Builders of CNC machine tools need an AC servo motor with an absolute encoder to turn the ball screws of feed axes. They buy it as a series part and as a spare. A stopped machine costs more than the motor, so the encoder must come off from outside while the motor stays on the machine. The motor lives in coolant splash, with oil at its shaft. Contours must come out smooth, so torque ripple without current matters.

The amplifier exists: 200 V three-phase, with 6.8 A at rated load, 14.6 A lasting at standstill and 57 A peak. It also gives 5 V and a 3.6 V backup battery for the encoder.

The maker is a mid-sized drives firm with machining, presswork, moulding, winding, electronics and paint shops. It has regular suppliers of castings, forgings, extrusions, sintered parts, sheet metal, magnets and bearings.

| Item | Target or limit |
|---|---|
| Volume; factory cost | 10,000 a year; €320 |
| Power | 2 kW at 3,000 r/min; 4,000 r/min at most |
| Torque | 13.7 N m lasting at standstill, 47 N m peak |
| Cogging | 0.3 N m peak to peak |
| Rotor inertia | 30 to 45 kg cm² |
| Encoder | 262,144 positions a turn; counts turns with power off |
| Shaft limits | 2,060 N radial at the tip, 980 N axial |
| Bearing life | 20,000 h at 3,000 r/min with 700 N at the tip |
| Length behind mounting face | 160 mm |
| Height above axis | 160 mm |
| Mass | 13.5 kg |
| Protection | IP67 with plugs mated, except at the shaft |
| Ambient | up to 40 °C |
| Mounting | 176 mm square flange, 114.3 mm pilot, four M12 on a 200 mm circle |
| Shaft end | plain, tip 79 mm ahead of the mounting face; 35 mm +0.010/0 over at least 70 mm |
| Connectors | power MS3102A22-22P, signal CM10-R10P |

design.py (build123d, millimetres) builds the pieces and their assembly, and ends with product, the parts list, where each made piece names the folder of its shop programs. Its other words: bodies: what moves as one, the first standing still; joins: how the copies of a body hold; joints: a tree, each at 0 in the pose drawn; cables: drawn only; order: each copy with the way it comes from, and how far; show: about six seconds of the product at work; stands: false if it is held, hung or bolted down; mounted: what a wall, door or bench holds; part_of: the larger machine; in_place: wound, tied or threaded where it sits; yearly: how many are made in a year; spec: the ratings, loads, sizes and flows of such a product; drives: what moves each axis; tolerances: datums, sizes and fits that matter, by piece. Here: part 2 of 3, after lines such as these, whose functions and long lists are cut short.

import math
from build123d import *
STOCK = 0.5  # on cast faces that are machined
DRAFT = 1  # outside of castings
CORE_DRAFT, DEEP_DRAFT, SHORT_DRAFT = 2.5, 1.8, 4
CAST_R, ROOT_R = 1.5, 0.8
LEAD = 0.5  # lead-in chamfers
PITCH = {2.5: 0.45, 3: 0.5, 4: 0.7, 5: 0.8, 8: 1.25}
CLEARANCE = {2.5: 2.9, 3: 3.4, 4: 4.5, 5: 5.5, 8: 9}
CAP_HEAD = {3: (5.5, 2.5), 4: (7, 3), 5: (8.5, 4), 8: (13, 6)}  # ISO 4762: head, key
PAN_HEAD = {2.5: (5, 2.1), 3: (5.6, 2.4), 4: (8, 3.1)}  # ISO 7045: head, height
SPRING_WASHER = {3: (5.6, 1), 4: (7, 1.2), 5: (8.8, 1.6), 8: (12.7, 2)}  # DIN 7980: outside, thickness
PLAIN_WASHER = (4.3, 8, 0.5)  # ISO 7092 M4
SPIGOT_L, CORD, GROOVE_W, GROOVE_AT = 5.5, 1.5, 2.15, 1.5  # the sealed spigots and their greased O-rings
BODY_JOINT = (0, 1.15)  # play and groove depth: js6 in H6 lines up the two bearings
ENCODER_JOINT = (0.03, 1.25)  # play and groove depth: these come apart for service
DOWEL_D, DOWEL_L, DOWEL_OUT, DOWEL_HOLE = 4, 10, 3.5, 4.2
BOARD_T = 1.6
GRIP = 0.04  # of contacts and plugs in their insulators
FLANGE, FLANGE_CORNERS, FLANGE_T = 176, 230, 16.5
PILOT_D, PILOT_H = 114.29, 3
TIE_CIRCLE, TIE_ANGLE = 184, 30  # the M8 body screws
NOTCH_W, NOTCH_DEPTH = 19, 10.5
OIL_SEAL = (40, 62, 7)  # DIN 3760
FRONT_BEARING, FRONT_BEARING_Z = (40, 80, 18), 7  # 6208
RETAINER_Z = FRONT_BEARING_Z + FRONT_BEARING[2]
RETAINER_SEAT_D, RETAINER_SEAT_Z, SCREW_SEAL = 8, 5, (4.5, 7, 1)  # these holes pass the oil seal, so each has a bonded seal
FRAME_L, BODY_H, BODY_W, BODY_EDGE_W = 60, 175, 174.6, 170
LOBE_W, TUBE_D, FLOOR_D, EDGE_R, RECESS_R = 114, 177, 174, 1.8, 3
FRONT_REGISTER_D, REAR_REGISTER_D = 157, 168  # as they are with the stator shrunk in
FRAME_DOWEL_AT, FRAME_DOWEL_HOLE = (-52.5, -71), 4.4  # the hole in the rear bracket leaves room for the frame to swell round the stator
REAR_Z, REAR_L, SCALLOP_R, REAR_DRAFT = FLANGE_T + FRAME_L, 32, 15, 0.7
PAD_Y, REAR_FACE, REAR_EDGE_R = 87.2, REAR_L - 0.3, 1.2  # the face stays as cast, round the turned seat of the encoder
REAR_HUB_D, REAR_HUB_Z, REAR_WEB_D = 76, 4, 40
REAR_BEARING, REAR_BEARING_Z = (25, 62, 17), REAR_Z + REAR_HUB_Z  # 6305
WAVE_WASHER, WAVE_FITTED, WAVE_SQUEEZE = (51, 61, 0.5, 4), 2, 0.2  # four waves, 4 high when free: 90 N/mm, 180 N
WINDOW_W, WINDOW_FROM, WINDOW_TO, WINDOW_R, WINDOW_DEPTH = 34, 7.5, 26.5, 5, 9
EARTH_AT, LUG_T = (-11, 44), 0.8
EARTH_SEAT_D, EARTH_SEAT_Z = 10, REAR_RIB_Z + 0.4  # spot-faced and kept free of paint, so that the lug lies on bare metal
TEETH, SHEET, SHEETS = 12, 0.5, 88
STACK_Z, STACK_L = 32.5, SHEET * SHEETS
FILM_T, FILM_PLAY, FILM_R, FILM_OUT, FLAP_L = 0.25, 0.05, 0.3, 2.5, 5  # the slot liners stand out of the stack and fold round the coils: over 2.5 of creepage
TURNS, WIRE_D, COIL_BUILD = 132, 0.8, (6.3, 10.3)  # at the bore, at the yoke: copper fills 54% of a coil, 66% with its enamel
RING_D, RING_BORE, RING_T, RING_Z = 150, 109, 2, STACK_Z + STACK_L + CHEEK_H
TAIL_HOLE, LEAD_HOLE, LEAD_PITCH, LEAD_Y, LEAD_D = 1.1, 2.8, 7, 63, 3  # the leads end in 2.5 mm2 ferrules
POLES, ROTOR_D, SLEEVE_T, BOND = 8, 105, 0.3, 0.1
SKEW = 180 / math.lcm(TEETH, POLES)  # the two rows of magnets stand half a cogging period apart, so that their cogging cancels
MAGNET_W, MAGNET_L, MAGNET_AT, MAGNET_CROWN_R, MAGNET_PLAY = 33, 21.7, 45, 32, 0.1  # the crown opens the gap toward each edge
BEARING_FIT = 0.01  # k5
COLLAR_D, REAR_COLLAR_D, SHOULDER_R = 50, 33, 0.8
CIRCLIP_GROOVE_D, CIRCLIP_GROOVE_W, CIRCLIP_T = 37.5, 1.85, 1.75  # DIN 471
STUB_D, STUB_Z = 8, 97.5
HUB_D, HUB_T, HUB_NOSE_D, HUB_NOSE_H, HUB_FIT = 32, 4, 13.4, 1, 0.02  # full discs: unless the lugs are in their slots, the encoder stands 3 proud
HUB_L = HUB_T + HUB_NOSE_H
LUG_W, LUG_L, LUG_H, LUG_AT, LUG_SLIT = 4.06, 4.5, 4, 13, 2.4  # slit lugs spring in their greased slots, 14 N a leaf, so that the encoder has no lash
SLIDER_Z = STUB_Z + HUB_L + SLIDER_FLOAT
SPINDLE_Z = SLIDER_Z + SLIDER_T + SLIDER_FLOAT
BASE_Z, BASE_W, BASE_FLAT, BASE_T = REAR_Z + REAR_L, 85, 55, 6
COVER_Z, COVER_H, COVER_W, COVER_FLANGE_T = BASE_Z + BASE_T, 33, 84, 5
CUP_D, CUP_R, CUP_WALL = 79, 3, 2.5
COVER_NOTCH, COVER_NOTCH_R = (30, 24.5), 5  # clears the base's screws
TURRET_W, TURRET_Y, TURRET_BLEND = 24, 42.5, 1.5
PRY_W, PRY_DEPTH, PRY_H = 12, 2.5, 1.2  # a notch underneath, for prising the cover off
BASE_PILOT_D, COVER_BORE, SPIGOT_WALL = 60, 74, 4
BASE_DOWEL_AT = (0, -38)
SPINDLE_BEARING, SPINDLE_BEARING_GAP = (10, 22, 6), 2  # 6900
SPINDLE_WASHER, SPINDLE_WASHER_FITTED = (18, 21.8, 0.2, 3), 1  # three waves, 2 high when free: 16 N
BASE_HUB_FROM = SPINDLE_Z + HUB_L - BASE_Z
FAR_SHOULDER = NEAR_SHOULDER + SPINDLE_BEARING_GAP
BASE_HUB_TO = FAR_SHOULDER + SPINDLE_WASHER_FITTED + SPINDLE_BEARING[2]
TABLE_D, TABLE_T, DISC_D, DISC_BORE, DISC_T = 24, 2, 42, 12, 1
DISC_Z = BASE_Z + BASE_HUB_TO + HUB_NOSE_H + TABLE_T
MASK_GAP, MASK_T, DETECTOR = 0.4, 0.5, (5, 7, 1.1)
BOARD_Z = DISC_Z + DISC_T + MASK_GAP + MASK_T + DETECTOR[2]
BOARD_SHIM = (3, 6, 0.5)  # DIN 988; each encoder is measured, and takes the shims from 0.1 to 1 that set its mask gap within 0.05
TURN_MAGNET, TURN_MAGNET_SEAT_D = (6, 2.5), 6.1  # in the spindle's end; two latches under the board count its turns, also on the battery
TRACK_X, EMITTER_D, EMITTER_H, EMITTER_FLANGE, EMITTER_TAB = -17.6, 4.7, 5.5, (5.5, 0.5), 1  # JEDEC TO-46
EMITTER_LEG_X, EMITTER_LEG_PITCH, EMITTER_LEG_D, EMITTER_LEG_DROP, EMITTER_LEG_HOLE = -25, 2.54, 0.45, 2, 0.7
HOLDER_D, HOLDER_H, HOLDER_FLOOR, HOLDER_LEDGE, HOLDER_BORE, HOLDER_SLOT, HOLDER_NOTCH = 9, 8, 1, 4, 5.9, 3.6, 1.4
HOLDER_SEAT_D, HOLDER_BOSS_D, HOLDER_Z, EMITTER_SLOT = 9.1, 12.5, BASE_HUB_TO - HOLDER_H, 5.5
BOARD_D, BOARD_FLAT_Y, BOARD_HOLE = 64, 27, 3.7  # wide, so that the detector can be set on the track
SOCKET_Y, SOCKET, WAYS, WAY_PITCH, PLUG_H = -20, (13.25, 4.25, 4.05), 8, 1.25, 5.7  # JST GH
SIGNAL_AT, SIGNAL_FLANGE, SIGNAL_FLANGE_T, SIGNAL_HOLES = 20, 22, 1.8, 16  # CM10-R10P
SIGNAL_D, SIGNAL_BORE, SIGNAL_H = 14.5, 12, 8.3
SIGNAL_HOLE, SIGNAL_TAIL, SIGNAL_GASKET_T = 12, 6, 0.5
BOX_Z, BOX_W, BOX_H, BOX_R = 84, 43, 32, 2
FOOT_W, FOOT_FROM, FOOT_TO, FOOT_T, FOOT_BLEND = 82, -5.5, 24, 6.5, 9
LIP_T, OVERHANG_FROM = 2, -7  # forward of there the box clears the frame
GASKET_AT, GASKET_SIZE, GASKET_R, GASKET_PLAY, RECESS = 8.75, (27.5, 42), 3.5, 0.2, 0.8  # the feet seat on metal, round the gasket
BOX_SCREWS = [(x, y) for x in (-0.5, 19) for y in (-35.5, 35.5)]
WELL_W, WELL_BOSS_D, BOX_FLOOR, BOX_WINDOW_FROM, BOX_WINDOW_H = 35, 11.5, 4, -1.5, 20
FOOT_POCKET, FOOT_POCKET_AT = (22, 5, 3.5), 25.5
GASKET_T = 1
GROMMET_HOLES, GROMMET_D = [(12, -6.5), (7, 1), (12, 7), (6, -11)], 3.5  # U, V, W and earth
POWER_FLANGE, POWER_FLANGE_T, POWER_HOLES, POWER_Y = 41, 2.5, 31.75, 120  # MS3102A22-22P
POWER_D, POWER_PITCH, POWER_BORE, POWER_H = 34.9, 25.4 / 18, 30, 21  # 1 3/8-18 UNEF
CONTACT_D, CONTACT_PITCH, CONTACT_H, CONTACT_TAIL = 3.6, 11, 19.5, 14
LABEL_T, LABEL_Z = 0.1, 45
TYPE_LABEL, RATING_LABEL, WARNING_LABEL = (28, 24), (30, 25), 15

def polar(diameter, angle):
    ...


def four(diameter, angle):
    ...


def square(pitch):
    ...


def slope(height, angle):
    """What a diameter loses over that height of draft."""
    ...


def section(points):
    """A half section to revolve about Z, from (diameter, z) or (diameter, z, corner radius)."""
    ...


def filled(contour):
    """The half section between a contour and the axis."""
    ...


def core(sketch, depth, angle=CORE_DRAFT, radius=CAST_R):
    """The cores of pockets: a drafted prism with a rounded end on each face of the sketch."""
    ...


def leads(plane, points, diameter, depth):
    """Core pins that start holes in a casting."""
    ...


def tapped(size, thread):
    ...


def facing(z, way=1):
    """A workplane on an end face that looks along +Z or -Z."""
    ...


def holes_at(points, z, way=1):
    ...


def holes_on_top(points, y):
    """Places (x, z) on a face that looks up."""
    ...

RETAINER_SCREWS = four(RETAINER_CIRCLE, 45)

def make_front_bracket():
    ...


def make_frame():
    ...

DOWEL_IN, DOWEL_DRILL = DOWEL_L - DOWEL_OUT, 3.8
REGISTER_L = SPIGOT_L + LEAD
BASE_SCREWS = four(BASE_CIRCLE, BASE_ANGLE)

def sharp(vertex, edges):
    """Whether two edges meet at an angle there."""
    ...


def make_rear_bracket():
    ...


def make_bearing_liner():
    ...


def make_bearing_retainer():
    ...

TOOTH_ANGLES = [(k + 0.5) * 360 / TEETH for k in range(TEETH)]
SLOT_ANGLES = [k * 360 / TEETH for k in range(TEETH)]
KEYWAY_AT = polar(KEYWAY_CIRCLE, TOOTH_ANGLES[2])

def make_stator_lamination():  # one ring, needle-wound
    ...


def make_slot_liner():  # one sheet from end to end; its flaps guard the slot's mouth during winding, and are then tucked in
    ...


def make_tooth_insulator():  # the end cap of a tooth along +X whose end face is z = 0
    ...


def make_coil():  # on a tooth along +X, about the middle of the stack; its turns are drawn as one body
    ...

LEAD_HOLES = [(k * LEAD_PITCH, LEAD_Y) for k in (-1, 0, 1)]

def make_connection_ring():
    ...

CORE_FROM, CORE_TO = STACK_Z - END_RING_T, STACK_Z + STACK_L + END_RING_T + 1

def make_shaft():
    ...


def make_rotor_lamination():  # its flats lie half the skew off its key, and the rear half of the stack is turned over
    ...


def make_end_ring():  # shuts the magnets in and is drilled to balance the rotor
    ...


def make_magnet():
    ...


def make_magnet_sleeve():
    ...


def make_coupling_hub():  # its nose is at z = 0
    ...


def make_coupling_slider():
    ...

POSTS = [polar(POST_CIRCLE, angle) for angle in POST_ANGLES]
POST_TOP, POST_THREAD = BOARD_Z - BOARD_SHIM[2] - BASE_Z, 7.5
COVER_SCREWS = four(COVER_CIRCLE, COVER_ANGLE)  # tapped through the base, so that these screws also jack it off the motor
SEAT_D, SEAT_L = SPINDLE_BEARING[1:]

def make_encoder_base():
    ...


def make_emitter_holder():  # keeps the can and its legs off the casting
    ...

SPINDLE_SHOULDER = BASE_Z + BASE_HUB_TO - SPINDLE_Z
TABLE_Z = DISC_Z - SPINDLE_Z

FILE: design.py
SPINDLE_D, SLIDING_D = SPINDLE_BEARING[0] + BEARING_FIT / 2, SPINDLE_BEARING[0] - BEARING_FIT
SPINDLE_STEM = [(STUB_D + HUB_FIT - 0.8, 0), (STUB_D + HUB_FIT, 0.4), (STUB_D + HUB_FIT, HUB_L), (SLIDING_D - 0.8, HUB_L), (SLIDING_D, HUB_L + 0.4),
                (SLIDING_D, SPINDLE_SHOULDER - SEAT_L - 1), (SPINDLE_D, SPINDLE_SHOULDER - SEAT_L), (SPINDLE_D, SPINDLE_SHOULDER), (HUB_NOSE_D, SPINDLE_SHOULDER), (HUB_NOSE_D, TABLE_Z - TABLE_T), (TABLE_D, TABLE_Z - TABLE_T)]
SPINDLE_HEAD = [(TABLE_D, TABLE_Z), (DISC_BORE - 0.2, TABLE_Z), (DISC_BORE - 0.2, TABLE_Z + DISC_T)]


def make_encoder_spindle():  # the disc is centred optically on its table
    with BuildPart() as spindle:
        revolve(filled(SPINDLE_STEM + SPINDLE_HEAD), Axis.Z)
        with holes_at([(0, 0)], TABLE_Z + DISC_T):
            Hole(TURN_MAGNET_SEAT_D / 2, TURN_MAGNET[1])
    return spindle.part


EMITTER_LEGS = [(EMITTER_LEG_X, k * EMITTER_LEG_PITCH / 2) for k in (-1, 1)]


def make_encoder_board():
    with BuildPart() as board:
        with BuildSketch():
            Circle(BOARD_D / 2)
            with Locations((0, BOARD_FLAT_Y)):
                Rectangle(BOARD_D, BOARD_D, align=(Align.CENTER, Align.MIN), mode=Mode.SUBTRACT)
            with Locations(*POSTS):
                Circle(BOARD_HOLE / 2, mode=Mode.SUBTRACT)
            with Locations(*EMITTER_LEGS):
                Circle(EMITTER_LEG_HOLE / 2, mode=Mode.SUBTRACT)
        extrude(amount=BOARD_T)
    return board.part


SIGNAL_SCREWS = [(x, SIGNAL_AT + z) for x, z in square(SIGNAL_HOLES)]
SIGNAL_THREAD = 4.6
COVER_REGISTER = [(COVER_BORE + 2 * LEAD, 0), (COVER_BORE, 1), (COVER_BORE, REGISTER_L), (COVER_BORE - 3, REGISTER_L)]


def cup_and_turret():
    """The receptacle's turret blends into the cup, and the cup's rounded edge runs on up its sides."""
    pad = TURRET_Y + 2 * STOCK
    with BuildPart() as cup:
        with BuildSketch(facing(-STOCK)) as outline:
            Circle(CUP_D / 2)
            Rectangle(TURRET_W + 1, pad + 2 * CUP_R, align=(Align.CENTER, Align.MIN))
            fillet(outline.vertices().filter_by_position(Axis.Y, 0, pad), TURRET_BLEND)
        extrude(amount=COVER_H + STOCK)
        draft(cup.faces().filter_by(Plane.XY, reverse=True), facing(-STOCK), DRAFT)
        fillet(cup.edges().group_by(Axis.Z)[-1], CUP_R)
        split(bisect_by=Plane((0, pad, -STOCK), z_dir=(0, 1, math.tan(math.radians(DRAFT)))), keep=Keep.BOTTOM)
    return cup.part


def cover_casting():
    with BuildPart() as casting:
        with BuildSketch(facing(-STOCK)) as flange:
            Rectangle(COVER_W, COVER_W)
            with PolarLocations(0, 4), Locations(COVER_NOTCH):
                RectangleRounded(COVER_W / 2, COVER_W / 2, COVER_NOTCH_R, align=Align.MIN, mode=Mode.SUBTRACT)
            fillet([v for v in flange.vertices() if sharp(v, flange.edges())], 2 * CAST_R)
        extrude(amount=COVER_FLANGE_T + STOCK, taper=2 * DRAFT)
        add(cup_and_turret())
        foot = CUP_D + 2 * ROOT_R
        revolve(filled([(foot, COVER_FLANGE_T - 1), (foot, COVER_FLANGE_T), (CUP_D - 0.1, COVER_FLANGE_T, ROOT_R), (CUP_D - 0.6, COVER_FLANGE_T + 2)]), Axis.Z)
        mouth = COVER_BORE - 1.6 * STOCK
        revolve(filled([(mouth, -STOCK), (mouth - slope(COVER_H, 1.5 * DRAFT), COVER_H - CUP_WALL, CAST_R)]), Axis.Z, mode=Mode.SUBTRACT)
    return casting.part


def make_encoder_cover():
    with BuildPart() as cover:
        add(cover_casting())
        split(bisect_by=facing(0), keep=Keep.TOP)
        split(bisect_by=Plane.ZX.offset(TURRET_Y), keep=Keep.BOTTOM)
        revolve(filled(COVER_REGISTER), Axis.Z, mode=Mode.SUBTRACT)
        with Locations(*COVER_SCREWS):
            Hole(CLEARANCE[4] / 2)
        with BuildSketch(), Locations((0, PRY_DEPTH - COVER_W / 2)):
            SlotOverall(PRY_W, PRY_W / 2, align=(Align.CENTER, Align.MAX))
        extrude(amount=PRY_H, mode=Mode.SUBTRACT)
        with holes_on_top([(0, SIGNAL_AT)], TURRET_Y):
            Hole(SIGNAL_HOLE / 2, TURRET_W / 2)
        with holes_on_top(SIGNAL_SCREWS, TURRET_Y):
            add(tapped(2.5, SIGNAL_THREAD), mode=Mode.SUBTRACT)
    return cover.part


# ---------------------------------------------------------------- Connector box

BOX_WINDOW_TO = REAR_Z + WINDOW_TO - BOX_Z
POWER_THREAD = 8


def box_underside_cores():
    """The lead window, and pockets under the overhanging corners and the feet"""
    with BuildSketch(facing(-STOCK)) as window, Locations(((BOX_WINDOW_FROM + BOX_WINDOW_TO) / 2, 0)):
        RectangleRounded(BOX_WINDOW_TO - BOX_WINDOW_FROM, WINDOW_W, WINDOW_R)
    with BuildSketch(facing(-STOCK)) as feet, Locations(((FOOT_FROM + FOOT_TO) / 2, 0)), GridLocations(0, 2 * FOOT_POCKET_AT, 1, 2):
        RectangleRounded(*FOOT_POCKET[:2], 2)
    corners = [(x, y) for x, y in square(WELL_W - 2) if x < 0]
    return core(window.sketch, BOX_WINDOW_H) + core(feet.sketch, FOOT_POCKET[2], SHORT_DRAFT, 1) + leads(facing(-STOCK), corners, 4.5, 16)


def box_casting():
    with BuildPart() as casting:
        # the block's rear half sweeps out into two feet
        top, side = BOX_H + STOCK, BOX_W / 2
        lean = slope(top + STOCK, DRAFT) / 2
        with BuildSketch(Plane.YZ.offset(FOOT_FROM)) as front_view:
            Polygon((0, -STOCK), (FOOT_W, -STOCK), (FOOT_W, FOOT_T), (side - slope(FOOT_T + STOCK, DRAFT) / 2, FOOT_T), (side - lean, top), (0, top), align=None)
            fillet(front_view.vertices().sort_by_distance((side, FOOT_T, 0))[0], FOOT_BLEND)
            mirror(about=Plane.YZ)
        extrude(amount=BOX_W)
        back = Plane((side, 0, -STOCK), z_dir=(1, 0, math.tan(math.radians(DRAFT))))
        split(bisect_by=back, keep=Keep.BOTTOM)
        fillet([e for e in casting.faces().sort_by(Axis.X)[-1].edges() if FOOT_T - LEAD < e.center().Z < BOX_H], BOX_R)
        with BuildSketch(facing(-STOCK)):
            Rectangle(FOOT_TO, 2 * FOOT_W, align=(Align.MIN, Align.CENTER))
        extrude(amount=LIP_T + STOCK)
        with BuildSketch(facing(-STOCK)), GridLocations(0, BOX_W + FOOT_W / 2 - 1, 1, 2):
            Rectangle(FOOT_TO, FOOT_W / 2, align=(Align.MIN, Align.CENTER))
        extrude(amount=FOOT_T + STOCK, taper=DRAFT)
        with BuildSketch(facing(-STOCK)), Locations(((FOOT_FROM + FOOT_TO) / 2, 0)):
            RectangleRounded(FOOT_TO - FOOT_FROM, FOOT_W, BOX_R)
        extrude(amount=top + STOCK, taper=DRAFT, mode=Mode.INTERSECT)
        with BuildSketch(facing(-STOCK)):
            RectangleRounded(BOX_W, BOX_W, BOX_R)
        extrude(amount=top + STOCK, taper=DRAFT)
        with BuildSketch(facing(BOX_H + STOCK), mode=Mode.PRIVATE) as well:
            Rectangle(WELL_W, WELL_W)
            with Locations(*square(WELL_W)):
                Circle(WELL_BOSS_D / 2, mode=Mode.SUBTRACT)
            fillet([v for v in well.vertices() if sharp(v, well.edges())], CAST_R + 0.6)
        add(core(well.sketch, BOX_FLOOR - BOX_H - STOCK, DEEP_DRAFT, 1), mode=Mode.SUBTRACT)
        add(box_underside_cores(), mode=Mode.SUBTRACT)
    return casting.part


def make_connector_box():
    with BuildPart() as box:
        add(box_casting())
        split(bisect_by=facing(0), keep=Keep.TOP)
        split(bisect_by=facing(BOX_H), keep=Keep.BOTTOM)
        with BuildSketch():
            with Locations((GASKET_AT, 0)):
                RectangleRounded(*GASKET_SIZE, GASKET_R)
            with Locations((OVERHANG_FROM, 0)):
                Rectangle(BOX_W, FOOT_W, align=(Align.MAX, Align.CENTER))
        extrude(amount=RECESS, mode=Mode.SUBTRACT)
        with Locations(*BOX_SCREWS):
            Hole(CLEARANCE[5] / 2)
        with holes_at(square(POWER_HOLES), BOX_H):
            add(tapped(3, POWER_THREAD), mode=Mode.SUBTRACT)
    return box.part


def make_box_gasket():  # it spans the window, and keeps the leads off its edges
    with BuildPart() as gasket:
        with BuildSketch():
            with Locations((GASKET_AT, 0)):
                RectangleRounded(*(size - GASKET_PLAY for size in GASKET_SIZE), GASKET_R)
            with Locations(*GROMMET_HOLES):
                Circle(GROMMET_D / 2, mode=Mode.SUBTRACT)
        extrude(amount=GASKET_T)
    return gasket.part


# ---------------------------------------------------------------- Bought parts

def make_cap_screw(size, length):
    head, key = CAP_HEAD[size]
    with BuildPart() as screw:
        revolve(filled([(size - PITCH[size], -length), (size, PITCH[size] / 2 - length), (size, 0), (head, 0), (head, 0.9 * size), (head - 0.2 * size, size)]), Axis.Z)
        with BuildSketch(facing(size)):
            RegularPolygon(key / 2, 6, major_radius=False)
        extrude(amount=-0.55 * size, mode=Mode.SUBTRACT)
    return screw.part


def make_pan_screw(size, length):
    head, height = PAN_HEAD[size]
    with BuildPart() as screw:
        revolve(filled([(size - PITCH[size], -length), (size, PITCH[size] / 2 - length), (size, 0), (head, 0), (head, height, 0.55 * height)]), Axis.Z)
        with BuildSketch(facing(height)):
            Rectangle(size, size / 4)
            Rectangle(size / 4, size)
        extrude(amount=-0.6 * height, mode=Mode.SUBTRACT)
    return screw.part


def make_ring(bore, outside, thickness):
    with BuildPart() as ring:
        with BuildSketch():
            Circle(outside / 2)
            Circle(bore / 2, mode=Mode.SUBTRACT)
        extrude(amount=thickness)
    return ring.part


def make_spring_washer(size):
    outside, thickness = SPRING_WASHER[size]
    with BuildPart() as washer:
        add(make_ring(size + 0.1, outside, thickness))
        Box(outside, size / 16, 2 * outside, align=(Align.MIN, Align.CENTER, Align.CENTER), mode=Mode.SUBTRACT)
    return washer.part


def make_dowel():
    with BuildPart() as dowel:
        Cylinder(DOWEL_D / 2, DOWEL_L, align=(Align.CENTER, Align.CENTER, Align.MIN))
        chamfer(dowel.edges().filter_by(GeomType.CIRCLE), 0.4)
    return dowel.part


def bearing_parting(size):
    return size[0] + 0.32 * (size[1] - size[0])


def ball_track(size, play):
    bore, outside, width = size
    with BuildPart() as track, Locations((0, 0, width / 2)):
        Torus((bore + outside) / 4, 0.14 * (outside - bore) - play)
    return track.part


def make_inner_ring(size):
    bore, _, width = size
    with BuildPart() as ring:
        revolve(section([(bore, 0, width / 18), (bearing_parting(size), 0), (bearing_parting(size), width), (bore, width, width / 18)]), Axis.Z)
        add(ball_track(size, 0), mode=Mode.SUBTRACT)
    return ring.part


def make_outer_ring(size):  # balls, cage and seals are drawn as one with it
    _, outside, width = size
    with BuildPart() as ring:
        inside = bearing_parting(size) + 0.1
        revolve(section([(inside, 0), (outside, 0, width / 18), (outside, width, width / 18), (inside, width)]), Axis.Z)
        add(ball_track(size, 0.03))
    return ring.part


def make_o_ring(bore):
    with BuildPart() as ring:
        Torus((bore + CORD) / 2, CORD / 2)
    return ring.part


def make_oil_seal():  # its lip faces the machine's oil
    bore, outside, width = OIL_SEAL
    with BuildPart() as seal:
        revolve(section([(outside, 0), (outside, width), (bore + 2, width), (bore + 2, 3.5), (bore - 0.4, 2.2), (bore + 2, 1), (bore + 6, 1), (bore + 6, width - 2),
                         (outside - 4, width - 2), (outside - 4, 0)]), Axis.Z)
    return seal.part


def make_circlip():
    with BuildPart() as clip:
        with BuildSketch():
            with Locations((0, -1)):
                Circle(CIRCLIP_GROOVE_D / 2 + 3.4)
            with GridLocations(8, 0, 2, 1), Locations((0, CIRCLIP_GROOVE_D / 2 + 2.5)):
                Circle(3)
                Circle(1.25, mode=Mode.SUBTRACT)
            Circle(CIRCLIP_GROOVE_D / 2, mode=Mode.SUBTRACT)
            Rectangle(3, COLLAR_D, align=(Align.CENTER, Align.MIN), mode=Mode.SUBTRACT)
        extrude(amount=CIRCLIP_T)
    return clip.part


def make_wave_washer(size, fitted):  # free, it stands twice as high as fitted
    bore, outside, thickness, waves = size
    rise = (fitted + 2 * WAVE_SQUEEZE - thickness) / 2
    with BuildPart() as washer:
        rims = [Edge.make_spline([(*polar(d, a), rise * (1 + math.cos(math.radians(waves * a))) - WAVE_SQUEEZE) for a in range(0, 360, 15)], periodic=True, parameters=list(range(25))) for d in (bore, outside)]
        add(Solid.extrude(Face.make_surface_from_curves(*rims), (0, 0, thickness)))
    return washer.part


def make_earth_lug():
    with BuildPart() as lug:
        with BuildSketch():
            Circle(4)
            Rectangle(4.5, 14, align=(Align.CENTER, Align.MIN))
            Circle(4.3 / 2, mode=Mode.SUBTRACT)
        extrude(amount=LUG_T)
        with BuildSketch(Plane.XZ.offset(-8)), Locations((0, 2.3)):
            Circle(2.2)
            Circle(LEAD_D / 2, mode=Mode.SUBTRACT)
        extrude(amount=-6)
    return lug.part


def flange_outline(width, pitch, hole, bore):
    with BuildSketch() as outline:
        RectangleRounded(width, width, (width - pitch) / 2 - 0.5)
        with Locations(*square(pitch)):
            Circle(hole / 2, mode=Mode.SUBTRACT)
        Circle(bore / 2, mode=Mode.SUBTRACT)
    return outline.sketch


def make_power_receptacle():  # shell and insert
    crests = [POWER_H - 3 - k * POWER_PITCH for k in range(9)]
    thread = [point for z in crests for point in ((POWER_D, z), (POWER_D, z - 0.2), (POWER_D - 1.6, z - 0.1 - POWER_PITCH / 2))]
    with BuildPart() as shell:
        extrude(flange_outline(POWER_FLANGE, POWER_HOLES, CLEARANCE[3], POWER_BORE - 2), amount=POWER_FLANGE_T)
        revolve(filled([(POWER_BORE, 4), (POWER_BORE, POWER_H), (POWER_D - 2.4, POWER_H), (POWER_D - 1.8, POWER_H - 0.4), (POWER_D - 1.8, POWER_H - 2.4), *thread,
                        (POWER_D - 1.6, 1), (POWER_BORE, 1), (POWER_BORE, -7)]), Axis.Z)
        with BuildSketch(facing(4)), Locations((-POWER_BORE / 2, 0)):
            Rectangle(2, 2.2)  # polarising key
        extrude(amount=POWER_H - 5.5)
        with Locations(*square(CONTACT_PITCH)):
            Hole((CONTACT_D - GRIP) / 2)
    return shell.part


def make_power_contact():  # size 8 pin with its solder cup
    with BuildPart() as pin:
        revolve(filled([(CONTACT_D, CONTACT_H, 1.6), (CONTACT_D, -7), (5, -7), (5, -CONTACT_TAIL), (LEAD_D + 0.2, -CONTACT_TAIL), (LEAD_D + 0.2, -9)]), Axis.Z)
    return pin.part


def make_flange_gasket(width, pitch, hole, bore, thickness):
    with BuildPart() as gasket:
        extrude(flange_outline(width, pitch, hole, bore), amount=thickness)
    return gasket.part


SIGNAL_PINS = [((k - (n - 1) / 2) * 2.2, y) for n, y in ((3, -2.2), (4, 0), (3, 2.2)) for k in range(n)]


def make_signal_receptacle():
    with BuildPart() as shell:
        extrude(flange_outline(SIGNAL_FLANGE, SIGNAL_HOLES, CLEARANCE[2.5], SIGNAL_BORE - 2), amount=SIGNAL_FLANGE_T)
        revolve(filled([(SIGNAL_BORE, 2), (SIGNAL_BORE, SIGNAL_H), (SIGNAL_D - 0.6, SIGNAL_H), (SIGNAL_D, SIGNAL_H - 0.3), (SIGNAL_D, 1), (SIGNAL_HOLE - 0.4, 1), (SIGNAL_HOLE - 0.4, -SIGNAL_TAIL)]), Axis.Z)
        for angle in (0, 180):  # the ramps of the quick lock
            with BuildSketch(Plane.XZ.rotated((0, 0, angle + 90)).offset(SIGNAL_D / 2 - 0.9)):
                Polygon((-2.6, SIGNAL_H - 0.6), (-2.6, SIGNAL_H - 4.2), (2.6, SIGNAL_H - 4.2), (2.6, SIGNAL_H - 3.6), align=None)
            extrude(amount=1.7, dir=Plane.XZ.rotated((0, 0, angle + 90)).z_dir)
        with BuildSketch(facing(2)), Locations(*SIGNAL_PINS):
            Circle(0.4)
        extrude(amount=SIGNAL_H - 3.5)
    return shell.part


def make_emitter():  # the underside of its flange is z = 0; its legs leave there, and are bent out and up to the board
    flange, rim = EMITTER_FLANGE
    reach, height = EMITTER_LEG_X - TRACK_X, BOARD_Z + BOARD_T + 1 - BASE_Z - HOLDER_Z - HOLDER_LEDGE
    with BuildPart() as emitter:
        revolve(filled([(flange, 0), (flange, rim), (EMITTER_D, rim), (EMITTER_D, EMITTER_H, 2)]), Axis.Z)
        with BuildSketch():
            Rectangle(flange / 2 + EMITTER_TAB, EMITTER_TAB, rotation=45, align=(Align.MIN, Align.CENTER))
        extrude(amount=rim / 2)
        for _, y in EMITTER_LEGS:
            with BuildLine(Plane.XZ.offset(-y)) as leg:
                FilletPolyline((0, 0), (0, -EMITTER_LEG_DROP), (reach, -EMITTER_LEG_DROP), (reach, height), radius=2 * EMITTER_LEG_D)
            with BuildSketch(), Locations((0, y)):
                Circle(EMITTER_LEG_D / 2)
            sweep(path=leg.line)
    return emitter.part


def make_turn_magnet():
    with BuildPart() as magnet:
        Cylinder(TURN_MAGNET[0] / 2, TURN_MAGNET[1], align=(Align.CENTER, Align.CENTER, Align.MAX))
    return magnet.part


def make_slab(length, width, thickness):
    with BuildPart() as slab:
        Box(length, width, thickness, align=(Align.CENTER, Align.CENTER, Align.MIN))
    return slab.part


def plug_outline(grip=0):
    with BuildSketch() as outline:
        Rectangle(SOCKET[0] - 2.4 + grip, SOCKET[1] - 1.4)
        with Locations((0, SOCKET[1] / 2 - 0.7)):
            Rectangle(3, 0.8)  # key
    return outline.sketch


def make_board_socket():
    with BuildPart() as socket:
        add(make_slab(*SOCKET))
        extrude(facing(1) * plug_outline(), amount=SOCKET[2], mode=Mode.SUBTRACT)
    return socket.part


def make_board_plug():
    with BuildPart() as plug:
        extrude(facing(1) * plug_outline(GRIP), amount=PLUG_H - 1)
    return plug.part


def side_label(outline):
    """A film that follows the crown of the frame's side, which is +X."""
    crown = (BODY_W - BODY_EDGE_W) / 2
    radius = ((LOBE_W / 2) ** 2 + crown ** 2) / (2 * crown)
    with BuildPart() as label:
        with BuildSketch(), Locations((-radius, 0)):
            Circle(radius + LABEL_T)
            Circle(radius, mode=Mode.SUBTRACT)
        extrude(amount=LOBE_W / 2, both=True)
        extrude(Plane.YZ * outline, amount=2, both=True, mode=Mode.INTERSECT)
    return label.part


def make_rating_label():
    with BuildSketch() as outline:
        RectangleRounded(*RATING_LABEL[::-1], 1)
    return side_label(outline.sketch)


def make_warning_label():
    with BuildSketch() as outline:
        RegularPolygon(WARNING_LABEL / math.sqrt(3) + 0.5, 3, rotation=180)
        fillet(outline.vertices(), 0.6)
    return side_label(outline.sketch)


# ---------------------------------------------------------------- Places

AXIS_H = FLANGE / 2
MOTOR = Location(Plane((0, 0, AXIS_H), x_dir=(0, 1, 0), z_dir=(1, 0, 0)))
FLIP = Rot(180, 0, 0)
O_RINGS = {"Front": (152, FRONT_REGISTER_D, BODY_JOINT), "Rear": (162, REAR_REGISTER_D, BODY_JOINT), "Base": (57, BASE_PILOT_D, ENCODER_JOINT), "Cover": (70, COVER_BORE, ENCODER_JOINT)}
ROW_SHEETS = SHEETS // 2
MAGNET_PLACES = [(row, k * 360 / POLES + (0.5 - row) * SKEW) for row in (0, 1) for k in range(POLES)]
GROOVE_MID = GROOVE_AT + GROOVE_W / 2
SIGNAL_Y = TURRET_Y + 0.8 * SIGNAL_GASKET_T


def at(z, x=0, y=0, turn=0):
    """A place in the motor, z behind the flange face."""
    return MOTOR * Pos(x, y, z) * Rot(0, 0, turn)


def upright(z, x, y):
    """A place on top of the motor, for what stands along the upward axis."""
    return Pos(z, x, AXIS_H + y)


if __name__ == "__main__":
    stator_lamination, rotor_lamination, insulator, coil = make_stator_lamination(), make_rotor_lamination(), make_tooth_insulator(), make_coil()
    end_ring, magnet, hub, dowel, contact = make_end_ring(), make_magnet(), make_coupling_hub(), make_dowel(), make_power_contact()
    washer = {size: make_spring_washer(size) for size in SPRING_WASHER}
    plain_washer, screw_seal = make_ring(*PLAIN_WASHER), make_ring(*SCREW_SEAL)
    front_screw, rear_screw, box_screw = make_cap_screw(8, 25), make_cap_screw(8, 50), make_cap_screw(5, 14)
    retainer_screw, base_screw, power_screw = make_cap_screw(4, 25), make_cap_screw(4, 14), make_cap_screw(3, 10)
    cover_screw, board_screw, signal_screw = make_pan_screw(4, 12), make_pan_screw(3, 8), make_pan_screw(2.5, 6)
    small_inner, small_outer = make_inner_ring(SPINDLE_BEARING), make_outer_ring(SPINDLE_BEARING)
    slot_liner, board_shim = make_slot_liner(), make_ring(*BOARD_SHIM)
    o_ring = {name: make_o_ring(register - 2 * depth) for name, (_, register, (_, depth)) in O_RINGS.items()}  # stretched into their grooves
    ties, spindle_seats = four(TIE_CIRCLE, TIE_ANGLE), (BASE_Z + BASE_HUB_FROM, BASE_Z + BASE_HUB_TO - SEAT_L)
    w3, w4, w5, w8 = (SPRING_WASHER[size][1] for size in (3, 4, 5, 8))
    cover_face, earth_face = COVER_Z + COVER_FLANGE_T, REAR_Z + EARTH_SEAT_Z
    assembly = Compound(children=[
        at(0) * make_front_bracket(),  # Front bracket-1
        at(FLANGE_T) * make_frame(),  # Frame-1
        at(REAR_Z) * make_rear_bracket(),  # Rear bracket-1
        at(REAR_Z + REAR_HUB_Z) * make_bearing_liner(),  # Bearing liner-1
        at(RETAINER_Z) * make_bearing_retainer(),  # Bearing retainer-1
        *[at(STACK_Z + k * SHEET) * stator_lamination for k in range(SHEETS)],  # Stator lamination
        *[at(STACK_Z - FILM_OUT, turn=a) * slot_liner for a in SLOT_ANGLES],  # Slot liner
        *[at(STACK_Z, turn=a) * FLIP * insulator for a in TOOTH_ANGLES],  # Tooth insulator
        *[at(STACK_Z + STACK_L, turn=a) * insulator for a in TOOTH_ANGLES],  # Tooth insulator
        *[at(STACK_Z + STACK_L / 2, turn=a) * coil for a in TOOTH_ANGLES],  # Coil
        at(RING_Z) * make_connection_ring(),  # Connection ring-1
        at(0) * make_shaft(),  # Shaft-1
        *[at(STACK_Z + k * SHEET) * rotor_lamination for k in range(ROW_SHEETS)],  # Rotor lamination
        *[at(STACK_Z + (k + 1) * SHEET, turn=180) * FLIP * rotor_lamination for k in range(ROW_SHEETS, SHEETS)],  # Rotor lamination
        *[at(z) * end_ring for z in (CORE_FROM, STACK_Z + STACK_L)],  # End ring
        *[at(STACK_Z + (row + 0.5) * STACK_L / 2 - MAGNET_L / 2, turn=a) * magnet for row, a in MAGNET_PLACES],  # Magnet
        at(CORE_FROM) * make_magnet_sleeve(),  # Magnet sleeve-1
        at(FRONT_BEARING_Z) * make_inner_ring(FRONT_BEARING),  # Front bearing inner ring-1
        at(FRONT_BEARING_Z) * make_outer_ring(FRONT_BEARING),  # Front bearing outer ring-1
        at(REAR_BEARING_Z) * make_inner_ring(REAR_BEARING),  # Rear bearing inner ring-1
        at(REAR_BEARING_Z) * make_outer_ring(REAR_BEARING),  # Rear bearing outer ring-1
        at(FRONT_BEARING_Z - CIRCLIP_T) * make_circlip(),  # Circlip-1
        at(REAR_BEARING_Z + REAR_BEARING[2]) * make_wave_washer(WAVE_WASHER, WAVE_FITTED),  # Wave washer-1
        at(-PILOT_H) * make_oil_seal(),  # Oil seal-1
        at(FLANGE_T + GROOVE_MID) * o_ring["Front"],  # Front O-ring-1
        at(REAR_Z + GROOVE_MID) * o_ring["Rear"],  # Rear O-ring-1
        at(BASE_Z - GROOVE_MID) * o_ring["Base"],  # Base O-ring-1
        at(COVER_Z + GROOVE_MID) * o_ring["Cover"],  # Cover O-ring-1
        at(REAR_Z - DOWEL_IN, *FRAME_DOWEL_AT) * dowel,  # Dowel-1
        at(BASE_Z - DOWEL_IN, *BASE_DOWEL_AT) * dowel,  # Dowel-2
        at(REAR_Z - DOWEL_L, *KEYWAY_AT) * dowel,  # Dowel-3
        *[at(RETAINER_SEAT_Z, *p) * FLIP * screw_seal for p in RETAINER_SCREWS],  # Bonded seal M4
        *[at(RETAINER_SEAT_Z - SCREW_SEAL[2], *p) * FLIP * retainer_screw for p in RETAINER_SCREWS],  # Retainer screw, thread lock
        *[at(NOTCH_DEPTH, *p) * FLIP * washer[8] for p in ties],  # Spring washer M8
        *[at(NOTCH_DEPTH - w8, *p) * FLIP * front_screw for p in ties],  # Front screw
        *[at(REAR_Z + REAR_FACE, *p) * washer[8] for p in ties],  # Spring washer M8

        *[at(REAR_Z + REAR_FACE + w8, *p) * rear_screw for p in ties],  # Rear screw
        at(earth_face - LUG_T, *EARTH_AT) * make_earth_lug(),  # Earth lug-1
        at(earth_face - LUG_T, *EARTH_AT) * FLIP * washer[4],  # Spring washer M4
        at(earth_face - LUG_T - w4, *EARTH_AT) * FLIP * make_pan_screw(4, 8),  # Earth screw-1
        upright(BOX_Z, 0, PAD_Y) * make_box_gasket(),  # Box gasket-1
        upright(BOX_Z, 0, PAD_Y) * make_connector_box(),  # Connector box-1
        *[upright(BOX_Z + z, x, PAD_Y + FOOT_T) * washer[5] for z, x in BOX_SCREWS],  # Spring washer M5
        *[upright(BOX_Z + z, x, PAD_Y + FOOT_T + w5) * box_screw for z, x in BOX_SCREWS],  # Box screw
        upright(BOX_Z, 0, PAD_Y + BOX_H) * make_flange_gasket(POWER_FLANGE, POWER_HOLES, CLEARANCE[3], POWER_BORE + 2, GASKET_T),  # Power gasket-1
        upright(BOX_Z, 0, POWER_Y) * make_power_receptacle(),  # Power receptacle-1
        *[upright(BOX_Z + z, x, POWER_Y) * contact for z, x in square(CONTACT_PITCH)],  # Power contact
        *[upright(BOX_Z + z, x, POWER_Y + POWER_FLANGE_T) * washer[3] for z, x in square(POWER_HOLES)],  # Spring washer M3
        *[upright(BOX_Z + z, x, POWER_Y + POWER_FLANGE_T + w3) * power_screw for z, x in square(POWER_HOLES)],  # Power receptacle screw
        at(STUB_Z) * hub,  # Coupling hub-1
        at(SLIDER_Z) * make_coupling_slider(),  # Coupling slider-1
        at(SPINDLE_Z + HUB_L, turn=90) * FLIP * hub,  # Coupling hub-2
        at(BASE_Z) * make_encoder_base(),  # Encoder base-1
        *[at(z) * small_inner for z in spindle_seats],  # Spindle bearing inner ring
        *[at(z) * small_outer for z in spindle_seats],  # Spindle bearing outer ring
        at(BASE_Z + FAR_SHOULDER) * make_wave_washer(SPINDLE_WASHER, SPINDLE_WASHER_FITTED),  # Spindle wave washer-1
        at(SPINDLE_Z) * make_encoder_spindle(),  # Encoder spindle-1
        at(DISC_Z) * make_ring(DISC_BORE, DISC_D, DISC_T),  # Encoder disc-1
        at(DISC_Z + DISC_T) * make_turn_magnet(),  # Turn magnet-1
        at(BASE_Z + HOLDER_Z, TRACK_X) * make_emitter_holder(),  # Emitter holder-1
        at(BASE_Z + HOLDER_Z + HOLDER_LEDGE, TRACK_X) * make_emitter(),  # Emitter-1
        *[at(BASE_Z + POST_TOP, *p) * board_shim for p in POSTS],  # Board shim
        at(DISC_Z + DISC_T + MASK_GAP, TRACK_X) * make_slab(DETECTOR[0] - 1, DETECTOR[1] - 1, MASK_T),  # Encoder mask-1
        at(BOARD_Z - DETECTOR[2], TRACK_X) * make_slab(*DETECTOR),  # Detector-1
        at(BOARD_Z) * make_encoder_board(),  # Encoder board-1
        at(BOARD_Z + BOARD_T, 0, SOCKET_Y) * make_board_socket(),  # Board socket-1
        at(BOARD_Z + BOARD_T, 0, SOCKET_Y) * make_board_plug(),  # Board plug-1
        *[at(BOARD_Z + BOARD_T, *p) * board_screw for p in POSTS],  # Board screw
        *[at(COVER_Z, *p) * washer[4] for p in BASE_SCREWS],  # Spring washer M4
        *[at(COVER_Z + w4, *p) * base_screw for p in BASE_SCREWS],  # Base screw
        at(COVER_Z) * make_encoder_cover(),  # Encoder cover-1
        *[at(cover_face, *p) * plain_washer for p in COVER_SCREWS],  # Plain washer M4
        *[at(cover_face + PLAIN_WASHER[2], *p) * washer[4] for p in COVER_SCREWS],  # Spring washer M4
        *[at(cover_face + PLAIN_WASHER[2] + w4, *p) * cover_screw for p in COVER_SCREWS],  # Cover screw
        upright(COVER_Z + SIGNAL_AT, 0, TURRET_Y) * make_flange_gasket(SIGNAL_FLANGE, SIGNAL_HOLES, CLEARANCE[2.5], SIGNAL_HOLE, SIGNAL_GASKET_T),  # Signal gasket-1
        upright(COVER_Z + SIGNAL_AT, 0, SIGNAL_Y) * Rot(0, 0, 90) * make_signal_receptacle(),  # Signal receptacle-1
        *[upright(COVER_Z + z, x, SIGNAL_Y + SIGNAL_FLANGE_T) * signal_screw for x, z in SIGNAL_SCREWS],  # Signal receptacle screw
        at(COVER_Z + COVER_H, 0, -1) * make_slab(*TYPE_LABEL, LABEL_T),  # Type label-1
        at(LABEL_Z, BODY_W / 2) * make_rating_label(),  # Rating label-1
        at(LABEL_Z, -BODY_W / 2, turn=180) * make_warning_label(),  # Warning label-1
    ])


# ---------------------------------------------------------------- Product

def copies(name, first, last=None):
    return [f"{name}-{k}" for k in (range(1, first + 1) if last is None else range(first, last + 1))]


def point(z, x=0, y=0):
    return [z, x, AXIS_H + y]


def made(folder, material, finish):
    return {"folder": folder, "material": material, "finish": finish}


def bought(name, material, finish, grams, **more):
    return {"bought": name, "material": material, "finish": finish, "grams": grams, **more}


def screw(name):
    return {"bought": name, "finish": "stainless steel"}


def put(names, way, travel):
    return {"put": [names] if isinstance(names, str) else names, "from": way, "travel": travel}


def fit(diameter, z, size, position=None, ra=None):
    """The tolerance of a round face about the piece's axis."""
    return {"at": [diameter / 2, 0, z], "size": size, **{word: value for word, value in (("position", position), ("ra", ra)) if value}}


def level(x, y, z, within):
    """The tolerance of a plane face."""
    return {"at": [x, y, z], "place": within}


def flanks(width, z):
    """The tolerance of the two faces that drive the coupling."""
    return [level(LUG_AT, side * width / 2, z, 0.01) for side in (-1, 1)]


def outward(angle):
    return [0, *polar(2, angle)]


BLACK, MATT_BLACK = "#2b2c2f paint", "#303134 paint"
GENERAL = "ISO 2768-mK"
FRONT, REAR, UP = [-1, 0, 0], [1, 0, 0], [0, 0, 1]
STATOR_SHEETS, ROTOR_SHEETS, MAGNETS = copies("Stator lamination", SHEETS), copies("Rotor lamination", SHEETS), copies("Magnet", len(MAGNET_PLACES))
BEARINGS = {"Front bearing": ("ball bearing 6208-2RS C3, 40 x 80 x 18", 115, 255), "Rear bearing": ("ball bearing 6305-2RS C3, 25 x 62 x 17", 70, 160), "Spindle bearing": ("BEARING 6900", 3, 7)}

# Power: the amplifier feeds 200 V three-phase (6.8 A rated, 14.6 A at stall, 57 A peak) to contacts A, B, C of the power receptacle (46 A each, lasting).
#   Three 2.5 mm2 leads run to the U, V and W planes of the connection ring; each plane feeds four coils, whose other ends meet on the star plane.
# Earth: contact D, a 2.5 mm2 lead, the lug and its own screw in the rear bracket.
# Encoder: the amplifier gives 5 V (0.1 A at most) and a 3.6 V battery (20 uA). Eight wires (5 V, 0 V, battery, request pair, data pair, shield) run from
#   the signal receptacle to the board's plug. The board makes 3.3 V, drives the emitter, and reads the detector and its temperature sensor.
#   Controller and turn latches have a second 3.3 V rail, which two diodes feed from the 5 V or else from the battery, so that turns are counted with the power off.
# There is no brake or fan. The amplifier holds the stop circuit: it brakes, shorts the phases and opens its contactor.
#   Its breaker, current limit and overload trip protect the winding, so the motor has no fuse of its own.
LEAD_BEND, CUP_Y, LUG_END = 3 * LEAD_D, POWER_Y - CONTACT_TAIL, 14
CUPS = [point(BOX_Z + z, x, CUP_Y) for z, x in square(CONTACT_PITCH)]
GROMMETS = [point(BOX_Z + z, x, PAD_Y + GASKET_T / 2) for z, x in GROMMET_HOLES]
SLANT = [-0.5, 0, 1]
# The four leads are cut 30 longer than drawn, so that the lifted receptacle can be soldered; that slack lies twisted in the box
PHASE_LEADS = [{"d": LEAD_D, "finish": colour, "through": [["housing", point(RING_Z + RING_T, x, y), REAR], ["housing", point(RING_Z + RING_T + LEAD_BEND, x, y + LEAD_BEND), UP],
                                                           ["housing", grommet, SLANT], ["housing", cup, UP]]}
               for (x, y), grommet, cup, colour in zip(LEAD_HOLES, GROMMETS, (CUPS[2], CUPS[1], CUPS[3]), ("red rubber", "white rubber", "blue rubber"))]
LUG_Z = REAR_Z + EARTH_SEAT_Z - LUG_T + 2.3
EARTH_LEAD = {"d": LEAD_D, "finish": "green rubber", "through": [["housing", point(LUG_Z, EARTH_AT[0], EARTH_AT[1] + LUG_END), UP], ["housing", point(LUG_Z, EARTH_AT[0], LEAD_Y + 5), UP],
                                                                 ["housing", GROMMETS[3], SLANT], ["housing", CUPS[0], UP]]}
PLUG_TOP, WIRE_BEND, DOWN = BOARD_Z + BOARD_T + PLUG_H, 3.5, [0, 0, -1]
SIGNAL_WIRES = [{"d": 0.9, "finish": f"{colour} rubber", "through": [
    ["housing", point(COVER_Z + SIGNAL_AT, x, SIGNAL_Y - SIGNAL_TAIL), DOWN], ["housing", point(PLUG_TOP + WIRE_BEND, x, BOARD_FLAT_Y - 8), DOWN],
    ["housing", point(PLUG_TOP + WIRE_BEND, x, SOCKET_Y + WIRE_BEND), DOWN], ["housing", point(PLUG_TOP, x, SOCKET_Y), FRONT]]}
    for x, colour in zip((((WAYS - 1) / 2 - k) * WAY_PITCH for k in range(WAYS)), ("red", "black", "orange", "blue", "white", "yellow", "brown", "green"))]  # from pin 1, the 5 V, to pin 8, the shield

product = {
    "name": "AC servo motor, 2 kW, 176 mm flange",
    "yearly": 10000,
    "pieces": {
        "Front bracket": made("front_bracket", "aluminium A380", BLACK),
        "Frame": made("frame", "aluminium 6063-T6", BLACK),
        "Rear bracket": made("rear_bracket", "aluminium A380", BLACK),
        "Bearing liner": made("bearing_liner", "steel C45", "steel"),
        "Bearing retainer": made("bearing_retainer", "structural steel S355", "zinc steel"),
        "Stator lamination": made("stator_lamination", "electrical steel M400-50A", "steel"),
        "Slot liner": made("slot_liner", "PET", "#e6dcc0 plastic"),  # class F: the film is faced with aramid paper on both sides
        "Tooth insulator": made("tooth_insulator", "PBT-GF30 V0", "#e6dcc0 plastic"),
        "Connection ring": made("connection_ring", "FR4", "green plastic"),
        "Shaft": made("shaft", "steel C45", "steel"),
        "Rotor lamination": made("rotor_lamination", "electrical steel M400-50A", "steel"),
        "End ring": made("end_ring", "stainless steel 304", "stainless steel"),
        "Magnet sleeve": made("magnet_sleeve", "stainless steel 304", "stainless steel"),
        "Coupling hub": made("coupling_hub", "sintered steel", "steel"),
        "Coupling slider": made("coupling_slider", "PPS-GF40", "#8a7a5c plastic"),
        "Encoder base": made("encoder_base", "aluminium A380", BLACK),
        "Encoder spindle": made("encoder_spindle", "stainless steel 303", "stainless steel"),
        "Emitter holder": made("emitter_holder", "PBT-GF30 V0", "black plastic"),
        "Encoder board": made("encoder_board", "FR4", "green plastic"),
        "Encoder cover": made("encoder_cover", "aluminium A380", MATT_BLACK),
        "Connector box": made("connector_box", "aluminium A380", BLACK),
        "Box gasket": made("box_gasket", "rubber NBR", "black rubber"),
        "Coil": bought(f"enamelled copper winding wire {WIRE_D} mm, class F, {TURNS} turns", "copper", "copper", 92),  # only the wire is bought; the shop winds it in place
        "Magnet": bought("NdFeB N42SH loaf magnet 33 x 7.1 x 21.7, crown R32, nickel plated", "NdFeB", "nickel", 30),
        "Turn magnet": bought("NdFeB disc magnet 6 x 2.5, magnetised across, grade N35SH", "NdFeB", "nickel", 0.5),
        **{f"{name} {ring} ring": bought(size, "bearing steel 100Cr6", "steel", grams) for name, (size, *masses) in BEARINGS.items() for ring, grams in zip(("inner", "outer"), masses)},
        "Circlip": bought("circlip DIN 471 40 x 1.75", "spring steel", "blackened steel", 6, flexible=True),
        "Wave washer": bought("bearing preload wave washer 51 x 61 x 0.5, 4 waves, 4 high, 180 N at 2", "spring steel", "blackened steel", 3.5, flexible=True),
        "Spindle wave washer": bought("bearing preload wave washer 18 x 21.8 x 0.2, 3 waves, 2 high, 16 N at 1", "spring steel", "blackened steel", 0.2, flexible=True),
        "Oil seal": bought("radial shaft oil seal DIN 3760 A 40 x 62 x 7 FKM", "rubber FKM", "#4a2e22 rubber", 20),
        **{f"{name} O-ring": {"bought": f"O-ring {bore} x {CORD} FKM", "material": "rubber FKM", "finish": "black rubber"} for name, (bore, *_) in O_RINGS.items()},
        "Dowel": {"bought": "ISO2338 4x10"},
        # Tightening: M8 12 N m, M5 3, M4 2 (pan heads 1.2), M3 0.6, M2.5 0.35. Screws without a spring washer are set with thread lock.
        "Front screw": screw("ISO4762 M8x25"),
        "Rear screw": screw("ISO4762 M8x50"),
        "Box screw": screw("ISO4762 M5x14"),
        "Retainer screw, thread lock": screw("ISO4762 M4x25"),
        "Base screw": screw("ISO4762 M4x14"),
        "Power receptacle screw": screw("ISO4762 M3x10"),
        "Cover screw": screw("ISO7045 M4x12"),
        "Earth screw": screw("ISO7045 M4x8"),
        "Board screw": screw("ISO7045 M3x8"),
        "Signal receptacle screw": screw("ISO7045 M2.5x6"),
        **{f"Spring washer M{size}": {"bought": f"spring lock washer DIN 7980 M{size}", "material": "spring steel", "finish": "stainless steel"} for size in SPRING_WASHER},
        "Plain washer M4": {"bought": "washer ISO 7092 M4", "material": "steel", "finish": "stainless steel"},
        "Board shim": {"bought": "shim ring DIN 988 3 x 6 x 0.5", "material": "steel", "finish": "steel"},
        "Bonded seal M4": {"bought": "bonded seal M4, 4.5 x 7 x 1, steel ring with an FKM lip", "material": "steel", "finish": "zinc steel"},  # drawn without its lip
        "Earth lug": bought("crimp ring terminal M4, 2.5 mm2", "copper", "tin", 1),
        "Power receptacle": bought("power receptacle MS3102A22-22P, 4 poles, 500 V 46 A", "aluminium", "#1d1d1f paint", 30),
        "Power contact": bought("size 8 pin contact with solder cup, 46 A", "brass", "silver", 3),  # comes in its receptacle
        "Power gasket": bought("flange gasket for shell size 22, NBR", "rubber NBR", "black rubber", 1),
        "Signal receptacle": bought("signal receptacle CM10-R10P, 10 poles, 3 A", "zinc", "nickel", 10),
        "Signal gasket": bought("flange gasket for CM10, NBR", "rubber NBR", "black rubber", 0.2),
        "Encoder disc": bought("glass code disc 42 x 12 x 1 for an 18 bit absolute encoder", "glass", "clear", 3),
        "Encoder mask": bought("glass encoder reticle 4 x 6 x 0.5", "glass", "clear", 0.03),
        "Emitter": bought("infrared LED 850 nm 20 mA with collimating lens, TO-46", "steel", "nickel", 0.4),
        "Detector": bought("optical encoder detector chip, 18 bit, SPI, QFN-38 5 x 7", "epoxy", "black plastic", 0.1),
        "Board socket": bought("JST BM08B-GHS-TBT keyed socket, 8 poles, 1 A", "PA6", "#e8e0cc plastic", 0.3),
        "Board plug": bought("JST GHR-08V-S keyed plug, 8 poles, 1 A", "PBT", "white plastic", 0.2),
        "Type label": bought("self-adhesive polyester label 28 x 24", "PET", "white plastic", 0.1),
        "Rating label": bought("self-adhesive polyester label 30 x 25", "PET", "white plastic", 0.1),
        "Warning label": bought("self-adhesive warning triangle 15", "PET", "#e8c818 plastic", 0.02),
    },
    "bodies": {
        "housing": ["Front bracket-1"],
        # The spindle is a shaft of its own, and the slider shifts a few hundredths between the hubs; all turn as one
        "rotor": ["Shaft-1", *ROTOR_SHEETS, *copies("End ring", 2), *MAGNETS, "Magnet sleeve-1", "Front bearing inner ring-1", "Rear bearing inner ring-1", "Circlip-1",
                  *copies("Coupling hub", 2), "Coupling slider-1", "Encoder spindle-1", *copies("Spindle bearing inner ring", 2), "Encoder disc-1", "Turn magnet-1"],
    },
    "joins": [
        *[[a, b, "glue"] for sheets in (STATOR_SHEETS, ROTOR_SHEETS) for a, b in zip(sheets, sheets[1:])],  # bonding varnish
        *[[sheet, "Frame-1", "press"] for sheet in STATOR_SHEETS],  # shrunk into the heated frame
        *[[sheet, "Shaft-1", "press"] for sheet in ROTOR_SHEETS],  # shrunk on, and keyed by their tongues
        *[[f"Coil-{k % TEETH + 1}", f"Tooth insulator-{k + 1}", "glue"] for k in range(2 * TEETH)],  # impregnating varnish
        *[[f"Coil-{k + 1}", f"Slot liner-{k + 1}", "glue"] for k in range(TEETH)],
        *[[coil, "Connection ring-1", "solder"] for coil in copies("Coil", TEETH)],
        ["End ring-1", ROTOR_SHEETS[0], "glue"], ["End ring-2", ROTOR_SHEETS[-1], "glue"],
        *[[magnet, other, "glue"] for magnet, (row, _) in zip(MAGNETS, MAGNET_PLACES)
          for other in (ROTOR_SHEETS[row * ROW_SHEETS + ROW_SHEETS // 2], "Magnet sleeve-1")],  # each is bonded along its whole length
        ["Front bearing inner ring-1", "Shaft-1", "press"], ["Rear bearing inner ring-1", "Shaft-1", "press"], ["Circlip-1", "Shaft-1", "snap"],
        ["Bearing liner-1", "Rear bracket-1", "press"], ["Oil seal-1", "Front bracket-1", "press"],
        ["Dowel-1", "Frame-1", "press"], ["Dowel-2", "Rear bracket-1", "press"], ["Dowel-3", "Frame-1", "glue"],  # the stator's key is bedded in retaining compound
        ["Coupling hub-1", "Shaft-1", "press"], ["Coupling hub-2", "Encoder spindle-1", "press"],
        ["Spindle bearing inner ring-2", "Encoder spindle-1", "press"],
        ["Encoder disc-1", "Encoder spindle-1", "glue"], ["Turn magnet-1", "Encoder spindle-1", "glue"], ["Encoder mask-1", "Detector-1", "glue"],
        ["Emitter holder-1", "Encoder base-1", "glue"], ["Emitter-1", "Emitter holder-1", "glue"],
        *[[part, "Encoder board-1", "solder"] for part in ("Detector-1", "Board socket-1", "Emitter-1")],
        ["Board plug-1", "Board socket-1", "press"],  # it is pushed in by hand and has a latch, which isn't drawn
        *[[contact, "Power receptacle-1", "press"] for contact in copies("Power contact", 4)],  # held in the insert as sold
        ["Type label-1", "Encoder cover-1", "glue"], ["Rating label-1", "Frame-1", "glue"], ["Warning label-1", "Frame-1", "glue"],
    ],
    "joints": [{"name": "shaft", "type": "hinge", "on": "housing", "moves": "rotor", "at": point(FRONT_BEARING_Z + FRONT_BEARING[2] / 2), "axis": REAR}],
    # All twelve coils and sixteen magnets drive. 13.7 N m is the lasting torque at stall; the nameplate's rating is 6.4 N m (2 kW) at 3,000 r/min.
    # The peak holds only at low speed, and 4,000 r/min needs field weakening
    "drives": [{"joint": "shaft", "by": ["Coil-1", "Magnet-1"], "rated": 13.7, "peak": 47, "speed": 24000, "brake": False}],
    "cables": [*PHASE_LEADS, EARTH_LEAD, *SIGNAL_WIRES],
    # Each stack is bonded in a fixture and handled whole. The leads are joined to ring and lug before the rear end goes on, and fed through
    # window, gasket and box as these follow; the power contacts come fitted
    "order": [
        put("Frame-1", UP, 10),
        {"group": "stator", "steps": [
            *[put(sheet, REAR, 5) for sheet in STATOR_SHEETS],
            put(copies("Slot liner", TEETH), REAR, 54),
            put(copies("Tooth insulator", TEETH), FRONT, 25),
            put(copies("Tooth insulator", TEETH + 1, 2 * TEETH), REAR, 25),
            {"put": copies("Coil", TEETH), "in_place": "wound"},
            put("Connection ring-1", REAR, 10)]},
        put("@stator", REAR, 69),
        put("Dowel-3", REAR, 30),
        put("Dowel-1", REAR, 15),
        put("Rear O-ring-1", REAR, 20),
        {"group": "front end", "steps": [
            put("Shaft-1", UP, 10),
            put("End ring-1", REAR, 79),
            *[put(sheet, REAR, 79) for sheet in ROTOR_SHEETS],
            put("End ring-2", REAR, 30),
            *[put(magnet, outward(angle), 15) for magnet, (_, angle) in zip(MAGNETS, MAGNET_PLACES)],
            put("Magnet sleeve-1", REAR, 79),
            put(["Rear bearing inner ring-1", "Rear bearing outer ring-1"], REAR, 25),
            put("Coupling hub-1", REAR, 10),
            put("Bearing retainer-1", FRONT, 115),
            put(["Front bearing inner ring-1", "Front bearing outer ring-1"], FRONT, 110),
            put("Circlip-1", FRONT, 90),
            {"group": "front bracket", "steps": [put("Front bracket-1", UP, 10), put("Front O-ring-1", REAR, 15)]},
            put("@front bracket", FRONT, 110),
            put(copies("Bonded seal M4", 4), FRONT, 15),
            put(copies("Retainer screw, thread lock", 4), FRONT, 35)]},
        put("@front end", FRONT, 105),
        put(copies("Spring washer M8", 4), FRONT, 20),
        put(copies("Front screw", 4), FRONT, 40),
        {"group": "rear end", "steps": [
            put("Rear bracket-1", UP, 10),
            put("Bearing liner-1", FRONT, 25),
            put("Wave washer-1", FRONT, 25),
            put("Earth lug-1", FRONT, 25),
            put("Spring washer M4-1", FRONT, 25),
            put("Earth screw-1", FRONT, 30),
            put("Dowel-2", REAR, 15)]},
        put("@rear end", REAR, 35),
        put(copies("Spring washer M8", 5, 8), REAR, 10),
        put(copies("Rear screw", 4), REAR, 55),
        put("Oil seal-1", FRONT, 90),
        put("Box gasket-1", UP, 10),
        put("Connector box-1", UP, 20),
        put(copies("Spring washer M5", 4), UP, 30),
        put(copies("Box screw", 4), UP, 40),
        put("Power gasket-1", UP, 10),
        {"group": "power connector", "steps": [put("Power receptacle-1", UP, 10), put(copies("Power contact", 4), DOWN, 30)]},
        put("@power connector", UP, 20),
        put(copies("Spring washer M3", 4), UP, 25),
        put(copies("Power receptacle screw", 4), UP, 30),
        put("Coupling slider-1", REAR, 15),
        {"group": "encoder", "steps": [
            put("Encoder base-1", UP, 10),
            put("Base O-ring-1", FRONT, 10),
            put("Cover O-ring-1", REAR, 20),
            put(["Spindle bearing inner ring-1", "Spindle bearing outer ring-1"], FRONT, 15),
            put("Spindle wave washer-1", REAR, 15),
            put("Emitter holder-1", REAR, 15),
            put("Emitter-1", REAR, 15),
            {"group": "spindle", "steps": [put("Encoder spindle-1", UP, 10), put(["Spindle bearing inner ring-2", "Spindle bearing outer ring-2"], FRONT, 25), put("Turn magnet-1", REAR, 5)]},
            put("@spindle", REAR, 30),
            put("Coupling hub-2", FRONT, 15),
            put("Encoder disc-1", REAR, 10),
            put(copies("Board shim", len(POSTS)), REAR, 5),
            {"group": "board", "steps": [put("Encoder board-1", UP, 10), put("Detector-1", FRONT, 5), put("Encoder mask-1", FRONT, 5), put("Board socket-1", REAR, 5)]},
            put("@board", REAR, 15),
            put(copies("Board screw", len(POSTS)), REAR, 15)]},
        put("@encoder", REAR, 20),
        put(copies("Spring washer M4", 2, 5), REAR, 10),
        put(copies("Base screw", 4), REAR, 25),
        put("Board plug-1", REAR, 10),
        {"group": "cover", "steps": [put("Encoder cover-1", UP, 10), put("Signal gasket-1", UP, 5), put("Signal receptacle-1", UP, 15), put(copies("Signal receptacle screw", 4), UP, 15)]},
        put("@cover", REAR, 35),
        put(copies("Plain washer M4", 4), REAR, 35),
        put(copies("Spring washer M4", 6, 9), REAR, 35),
        put(copies("Cover screw", 4), REAR, 45),
        put("Type label-1", REAR, 10),
        put("Rating label-1", outward(0), 10),
        put("Warning label-1", outward(180), 10),
    ],
